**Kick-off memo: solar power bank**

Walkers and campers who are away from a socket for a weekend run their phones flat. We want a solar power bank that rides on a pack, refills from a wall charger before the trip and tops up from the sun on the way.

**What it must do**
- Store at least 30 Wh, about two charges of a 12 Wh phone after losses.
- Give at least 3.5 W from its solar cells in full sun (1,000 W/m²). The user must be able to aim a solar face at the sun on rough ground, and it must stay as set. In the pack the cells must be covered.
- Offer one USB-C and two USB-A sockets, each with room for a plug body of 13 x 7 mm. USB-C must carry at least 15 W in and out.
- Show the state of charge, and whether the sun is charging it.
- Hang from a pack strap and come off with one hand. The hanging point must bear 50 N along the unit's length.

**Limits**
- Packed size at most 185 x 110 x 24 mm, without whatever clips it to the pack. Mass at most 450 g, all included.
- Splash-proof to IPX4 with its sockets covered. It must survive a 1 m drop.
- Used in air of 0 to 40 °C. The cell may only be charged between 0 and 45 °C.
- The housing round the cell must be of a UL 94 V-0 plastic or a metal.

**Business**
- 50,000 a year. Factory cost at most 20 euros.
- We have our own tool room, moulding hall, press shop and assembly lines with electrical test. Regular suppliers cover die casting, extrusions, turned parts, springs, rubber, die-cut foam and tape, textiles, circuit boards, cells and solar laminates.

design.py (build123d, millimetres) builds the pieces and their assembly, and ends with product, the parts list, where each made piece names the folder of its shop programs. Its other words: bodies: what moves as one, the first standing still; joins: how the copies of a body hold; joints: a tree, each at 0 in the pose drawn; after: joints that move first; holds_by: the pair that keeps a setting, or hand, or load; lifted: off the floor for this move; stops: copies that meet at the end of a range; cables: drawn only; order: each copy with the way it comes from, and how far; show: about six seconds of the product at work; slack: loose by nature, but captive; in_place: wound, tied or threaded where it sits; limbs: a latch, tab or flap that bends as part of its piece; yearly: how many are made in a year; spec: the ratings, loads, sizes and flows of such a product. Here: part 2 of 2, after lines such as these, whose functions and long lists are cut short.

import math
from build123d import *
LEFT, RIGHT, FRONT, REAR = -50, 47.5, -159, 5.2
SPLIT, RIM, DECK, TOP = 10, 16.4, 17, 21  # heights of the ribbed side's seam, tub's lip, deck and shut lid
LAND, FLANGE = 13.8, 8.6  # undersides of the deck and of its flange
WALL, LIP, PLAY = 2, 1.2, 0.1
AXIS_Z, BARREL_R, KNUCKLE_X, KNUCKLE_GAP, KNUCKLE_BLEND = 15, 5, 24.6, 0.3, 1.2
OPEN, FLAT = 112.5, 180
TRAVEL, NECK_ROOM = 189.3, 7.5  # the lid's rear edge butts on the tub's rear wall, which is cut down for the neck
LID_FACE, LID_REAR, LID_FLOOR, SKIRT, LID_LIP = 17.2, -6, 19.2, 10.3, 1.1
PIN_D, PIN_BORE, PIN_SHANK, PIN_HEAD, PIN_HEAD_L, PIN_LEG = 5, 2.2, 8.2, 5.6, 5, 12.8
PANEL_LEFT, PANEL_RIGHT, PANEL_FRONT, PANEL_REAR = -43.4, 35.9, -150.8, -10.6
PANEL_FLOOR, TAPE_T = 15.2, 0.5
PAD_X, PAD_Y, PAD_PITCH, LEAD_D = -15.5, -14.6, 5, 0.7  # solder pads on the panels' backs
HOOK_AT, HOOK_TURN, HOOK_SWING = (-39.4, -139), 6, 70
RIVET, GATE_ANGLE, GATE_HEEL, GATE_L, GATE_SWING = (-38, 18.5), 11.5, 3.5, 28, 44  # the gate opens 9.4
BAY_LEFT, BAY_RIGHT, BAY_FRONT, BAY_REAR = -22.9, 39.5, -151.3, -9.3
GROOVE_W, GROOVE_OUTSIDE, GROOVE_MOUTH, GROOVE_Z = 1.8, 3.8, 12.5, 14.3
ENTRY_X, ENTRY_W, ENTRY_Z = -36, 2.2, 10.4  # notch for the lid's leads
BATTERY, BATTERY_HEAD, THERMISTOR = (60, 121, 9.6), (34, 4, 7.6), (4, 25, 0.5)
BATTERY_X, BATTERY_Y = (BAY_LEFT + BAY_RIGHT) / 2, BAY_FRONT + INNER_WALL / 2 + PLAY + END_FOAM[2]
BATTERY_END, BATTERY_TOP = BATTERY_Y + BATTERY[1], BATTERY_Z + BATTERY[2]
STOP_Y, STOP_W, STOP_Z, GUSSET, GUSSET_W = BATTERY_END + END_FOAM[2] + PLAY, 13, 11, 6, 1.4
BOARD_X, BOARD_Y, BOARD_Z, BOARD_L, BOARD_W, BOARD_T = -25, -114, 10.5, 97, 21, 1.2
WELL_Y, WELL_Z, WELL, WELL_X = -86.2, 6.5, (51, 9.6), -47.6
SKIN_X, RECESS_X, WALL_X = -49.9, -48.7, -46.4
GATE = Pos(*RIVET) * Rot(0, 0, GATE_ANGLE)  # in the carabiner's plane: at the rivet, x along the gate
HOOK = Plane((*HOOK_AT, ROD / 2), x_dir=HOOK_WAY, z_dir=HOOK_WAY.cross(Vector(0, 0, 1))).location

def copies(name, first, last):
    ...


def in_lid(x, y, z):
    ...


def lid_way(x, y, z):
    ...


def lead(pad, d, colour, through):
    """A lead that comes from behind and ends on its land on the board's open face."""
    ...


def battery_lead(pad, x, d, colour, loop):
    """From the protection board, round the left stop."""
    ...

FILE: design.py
def thermistor_lead(pad, s, colour):
    z = BATTERY_TOP + THERMISTOR[2] / 2
    return lead(pad, 0.5, colour, [["base", [BATTERY_X + s, BATTERY_END, z], [0, 1, 0]], ["base", [0, STOP_Y + 3 + s / 2, z], [-1, 0, 0]],
                                   ["base", [BAY_LEFT - 2, STOP_Y + 3 + s / 2, z + 0.4], [-1, -0.3, 0]]])

def slack_lead(pad, s, colour, through):
    """With a loop behind the battery, so that it can be soldered while the top lies beside the tub."""
    y, z = {"L": BAY_REAR - 3, "B": BAY_REAR - 5}[pad[0]] + s * 0.4, GROOVE_MOUTH - 1
    return lead(pad, LEAD_D, colour, [*through, ["base", [15, y, z - 3], [1, 0, -0.3]], ["base", [15, y, z], [-1, 0, 0]], ["base", [BAY_LEFT - 3, y, z + 0.4], [-1, 0, 0]]])


def base_lead(pad, s, colour):
    return slack_lead(pad, s, colour, [["base", [PAD_X + s * PAD_PITCH / 2, PAD_Y, PANEL_FLOOR + TAPE_T], [0, 0, -1]]])


def lid_lead(pad, s, colour):
    """Through the lid's neck and the left pin, round a loop in the closed pocket under the left knuckle, and through the sealant."""
    x, e, pin_end, entry = PAD_X + s * 0.4, s * 0.4, -KNUCKLE_X - KNUCKLE_GAP - PIN_HEAD_L, ENTRY_X + s * 0.55
    return slack_lead(pad, s, colour, [
        ["lid", in_lid(PAD_X + s * PAD_PITCH / 2, PAD_Y, LID_FLOOR - TAPE_T), lid_way(0, 1, 1)], ["lid", in_lid(x, PANEL_REAR - 1, LID_FLOOR + 0.35), lid_way(0, 1, 0)],
        ["lid", in_lid(x, -8, LID_FLOOR - 0.5), lid_way(0, 1, 0)], ["lid", in_lid(x, -3.5, LID_FLOOR - 0.7), lid_way(0, 1, -0.2)],
        ["base", [PIN_SHANK - KNUCKLE_X - KNUCKLE_GAP, e, AXIS_Z], [-1, 0, 0]], ["base", [pin_end - 1, e, AXIS_Z], [-1, 0, 0]],
        ["base", [pin_end - 12 + e, e, SPLIT], [0, 0, -1]], ["base", [pin_end - 9, e - 1, WALL + 3], [1, -0.3, 0]], ["base", [entry, -BARREL_R + 0.5, SPLIT - 1.5], [0, -1, 1]],
        ["base", [entry, BAY_REAR + 2, ENTRY_Z + 1], [0, -1, 0]], ["base", [entry, BAY_REAR - 2, ENTRY_Z + 1], [0, -1, 0]]])


ORANGE = "#fa6414 plastic"
HOUSING = "PC-ABS V0"  # light-stabilised; flame-retardant, as a lithium cell's enclosure must be
PANEL_UNIT = "solar panel 5.5 V 2 W, ten back-contact cells laminated on glass-epoxy, 140.2 x 79.3 x 1.2, notched "
BATTERY_UNIT = "lithium polymer pouch cell 9660121, 3.7 V, 10 Ah, with 10 A protection board and 100k B4100 thermistor"
HOOK_UNIT = "accessory carabiner 60 x 5, D shape, anodised aluminium, with sprung gate"
LID_BACK, LID_FRONT = lid_way(0, 0, 1), lid_way(0, 0, -1)
FROM_ABOVE = {"from": [0, 0, 1], "travel": 30}
ON_BATTERY = [*copies("Foam pad", 1, 4), *copies("End pad", 1, 4), "Thermistor-1"]
FLAP_ROOT = WELL_Y + WELL[0] / 2 + 1

product = {
    "name": "folding solar power bank",
    "yearly": 50000,
    "pieces": {
        "Tub": {"folder": "tub", "material": HOUSING, "finish": ORANGE},
        "Deck": {"folder": "deck", "material": HOUSING, "finish": ORANGE},
        "Lid shell": {"folder": "lid_shell", "material": HOUSING, "finish": ORANGE},
        "Lid bezel": {"folder": "lid_bezel", "material": HOUSING, "finish": ORANGE},
        "Corner loop": {"folder": "corner_loop", "material": "PC-ABS", "finish": "black plastic"},
        "Hinge pin": {"folder": "hinge_pin", "material": "PA6-GF30", "finish": "black plastic"},
        "Rim seal": {"folder": "rim_seal", "material": "silicone", "finish": "black rubber"},
        "Port flap": {"folder": "port_flap", "material": "TPU", "finish": "black rubber"},
        "Button": {"folder": "button", "material": "silicone", "finish": "black rubber"},
        "Light guide": {"folder": "light_guide", "material": "PC", "finish": "clear"},
        "Foam pad": {"folder": "foam_pad", "material": "foam", "finish": "black rubber"},
        "End pad": {"folder": "end_pad", "material": "foam", "finish": "black rubber"},
        "Panel tape": {"folder": "panel_tape", "material": "foam", "finish": "black rubber"},
        "Board": {"folder": "board", "material": "FR4", "finish": "green"},
        "Base panel": {"bought": PANEL_UNIT + "left", "material": "fibreglass and epoxy", "finish": "#1e1f23 plastic", "grams": 22},
        "Base panel cells": {"bought": PANEL_UNIT + "left", "material": "silicon", "finish": "#292c35 plastic", "grams": 4},
        "Lid panel": {"bought": PANEL_UNIT + "right", "material": "fibreglass and epoxy", "finish": "#1e1f23 plastic", "grams": 22},
        "Lid panel cells": {"bought": PANEL_UNIT + "right", "material": "silicon", "finish": "#292c35 plastic", "grams": 4},
        "Battery": {"bought": BATTERY_UNIT, "material": "cell in aluminium foil", "finish": "aluminium", "grams": 175},
        "Battery protection": {"bought": BATTERY_UNIT, "material": "polyimide tape over a board", "finish": "yellow", "grams": 3},
        "Thermistor": {"bought": "film thermistor NTC 10k B3435, 25 x 4 x 0.5, with leads", "material": "polyimide film", "finish": "yellow", "grams": 0.2},
        "Magnet": {"bought": "block magnet 20 x 3 x 2, neodymium N45H", "material": "neodymium", "finish": "nickel", "grams": 0.9},
        "Friction ring": {"bought": "ORING 4.5x1.5", "material": "rubber EPDM, 80 Shore A"},
        "Lead sealant": {"bought": "neutral-cure silicone sealant", "material": "rubber", "finish": "white", "grams": 0.06},
        "Pad sealant": {"bought": "neutral-cure silicone potting sealant", "material": "rubber", "finish": "white", "grams": 0.1},
        "Screw": {"bought": "TAPPING 1.7x6"},
        "Loop screw": {"bought": "TAPPING 1.7x10"},
        "Carabiner": {"bought": HOOK_UNIT, "material": "aluminium", "finish": "#e8820a anodised aluminium", "grams": 6},
        "Carabiner gate": {"bought": HOOK_UNIT, "material": "aluminium", "finish": "aluminium", "grams": 1.3},
    },
    "bodies": {
        "base": ["Tub-1"],
        "lid": ["Lid shell-1", "Lid bezel-1", "Panel tape-2", "Pad sealant-1", "Lid panel-1", "Lid panel cells-1", "Magnet-2", *copies("Screw", 1, 2), *copies("Friction ring", 1, 4)],
        "carabiner": ["Carabiner-1"],
        "gate": ["Carabiner gate-1"],
    },
    "joins": [
        ["Lid bezel-1", "Lid shell-1", "glue"],  # solvent-bonded
        ["Magnet-1", "Deck-1", "glue"], ["Magnet-2", "Lid bezel-1", "glue"], ["Light guide-1", "Tub-1", "glue"],
        ["Port flap-1", "Tub-1", "snap"], ["Button-1", "Tub-1", "snap"], ["Deck-1", "Tub-1", "snap"],
        ["Hinge pin-1", "Tub-1", "press"], ["Hinge pin-2", "Tub-1", "press"],
        # Tapes, pads and sealant stick by their own adhesive, and the thermistor is taped on
        ["Panel tape-1", "Deck-1", "glue"], ["Base panel-1", "Panel tape-1", "glue"], ["Panel tape-2", "Lid shell-1", "glue"], ["Lid panel-1", "Panel tape-2", "glue"],
        *[[pad, "Battery-1", "glue"] for pad in ON_BATTERY], *[[pad, "Tub-1", "glue"] for pad in copies("Foam pad", 1, 2)],
        ["Lead sealant-1", "Tub-1", "glue"], ["Pad sealant-1", "Lid shell-1", "glue"],
        # As bought, the cells are laminated in, and the protection board is welded to the battery's tabs and taped
        ["Base panel cells-1", "Base panel-1", "glue"], ["Lid panel cells-1", "Lid panel-1", "glue"], ["Battery protection-1", "Battery-1", "glue"],
    ],

    "joints": [
        # All four rings hold the lid, and the magnets keep it shut. Only the last 6 degrees need the unit lifted: on a table
        # the lid's tip lands before its stop is loaded
        {"name": "lid", "type": "hinge", "on": "base", "moves": "lid", "at": [0, 0, AXIS_Z], "axis": [-1, 0, 0], "range": [-OPEN, TRAVEL - OPEN],
         "holds_by": ["Friction ring-1", "Hinge pin-1"], "lifted": True},
        # The carabiner is a free link in the loop, and also tilts and slides
        {"name": "carabiner", "type": "hinge", "on": "base", "moves": "carabiner", "at": [*HOOK_AT, SPLIT], "axis": [0, 0, -1], "slack": True},
        {"name": "gate", "type": "hinge", "on": "carabiner", "moves": "gate", "at": list((HOOK * GATE).position), "axis": list(-HOOK.z_axis.direction),
         "range": [0, GATE_SWING], "after": {"carabiner": HOOK_SWING}},
    ],
    "stops": [
        {"joint": "lid", "at": -OPEN, "between": ["Lid bezel-1", "Deck-1"]},
        {"joint": "lid", "at": TRAVEL - OPEN, "between": ["Lid shell-1", "Tub-1"]},
    ],
    "limbs": [{"name": "flap", "of": "Port flap-1", "box": [[LEFT - 1, BOARD_Y - 2, 0], [WELL_X, FLAP_ROOT, LAND]],
               "at": [SKIN_X, FLAP_ROOT, WELL_Z], "axis": [0, 0, -1], "range": [0, 100]}],
    "cables": [
        battery_lead("BAT+", -6, 1.8, "red", 5), battery_lead("BAT-", -3, 1.8, "black", 7), battery_lead("NTC", 0, 0.8, "white", 8.5),
        thermistor_lead("T+", -1, "white"), thermistor_lead("T-", 1, "black"),
        base_lead("BASE+", -1, "red"), base_lead("BASE-", 1, "black"), lid_lead("LID+", -1, "red"), lid_lead("LID-", 1, "black"),
    ],
    "order": [
        {"put": ["Tub-1"]},
        {"put": ["Button-1"], "from": [1, 0, 0], "travel": 8},
        {"put": ["Light guide-1", "Port flap-1"], "from": [-1, 0, 0], "travel": 15},
        {"put": ["Board-1"], "path": [[1.25, 0, 0], [0, 0, 20]]},
        {"put": copies("Screw", 3, 5), **FROM_ABOVE},
        {"group": "cell", "steps": [
            {"put": ["Battery-1", "Battery protection-1"]},
            {"put": copies("Foam pad", 1, 2), "from": [0, 0, -1], "travel": 10},
            {"put": [*copies("Foam pad", 3, 4), "Thermistor-1"], **FROM_ABOVE},
            {"put": copies("End pad", 1, 2), "from": [0, -1, 0], "travel": 10},
            {"put": copies("End pad", 3, 4), "from": [0, 1, 0], "travel": 10}]},
        {"put": ["@cell"], **FROM_ABOVE},
        {"group": "loop", "steps": [{"put": ["Carabiner-1", "Carabiner gate-1"]}, {"put": ["Corner loop-1"], "from": [-1, 0, 0], "travel": 25}]},
        {"put": ["@loop"], **FROM_ABOVE},
        {"group": "lid", "steps": [
            {"put": ["Lid bezel-1"]},
            {"put": ["Magnet-2", *copies("Friction ring", 1, 4)], "from": LID_BACK, "travel": 15},
            {"put": ["Lid shell-1"], "from": LID_BACK, "travel": 20},
            {"put": ["Panel tape-2"], "from": LID_FRONT, "travel": 15},
            {"put": ["Pad sealant-1"], "in_place": "poured"},
            {"put": ["Lid panel-1", "Lid panel cells-1"], "from": LID_FRONT, "travel": 15},
            {"put": copies("Screw", 1, 2), "from": LID_FRONT, "travel": 15}]},
        {"group": "top", "steps": [
            {"put": ["Deck-1"]},
            {"put": ["Magnet-1"], "from": [0, 0, -1], "travel": 10},
            {"put": ["Panel tape-1"], **FROM_ABOVE},
            {"put": ["Base panel-1", "Base panel cells-1"], **FROM_ABOVE},
            {"put": ["@lid"], "from": [0, 1, 0], "travel": 25},
            # The left pin is strung on the lid's leads; both are wetted with alcohol, and pushed home by a finger that stands in the knuckle's open underside
            *[{"put": [f"Hinge pin-{i}"], "path": [[s * (PIN_SHANK + PLAY), 0, 0], [0, 0, -15]]} for i, s in ((1, -1), (2, 1))],
            {"put": ["Rim seal-1"], "from": [0, 0, -1], "travel": 15}]},
        # With the top beside the tub, all leads are soldered from above, the battery's plus last; the top is pressed home, until its clip catches, while the sealant is wet
        {"put": ["Lead sealant-1"], "in_place": "poured"},
        {"put": ["@top"], **FROM_ABOVE},
        {"put": copies("Screw", 6, 10) + copies("Loop screw", 1, 2), **FROM_ABOVE},
    ],

    "show": [
        {"move": {"lid": -OPEN}, "seconds": 1.3},
        {"move": {"lid": FLAT - OPEN}, "seconds": 1.7},
        {"light": True, "move": {"flap": 100, "carabiner": HOOK_SWING}, "seconds": 0.8},
        {"move": {"gate": GATE_SWING}, "seconds": 0.5},
        {"move": {"gate": 0}, "seconds": 0.4},
        {"move": {"lid": 0, "flap": 0, "carabiner": 0}, "seconds": 1.3},
    ],
    # The rating is IPX4, with the flap shut; 3.7 V is the cell's, and the sockets give 5 to 12 V
    "spec": {"volts": 3.7, "watts": 20, "ip": 44, "use": "held, outdoor", "drop_mm": 1000, "loads": [{"on": "Corner loop-1", "newtons": 50, "way": [0, -1, 0]}]},
}
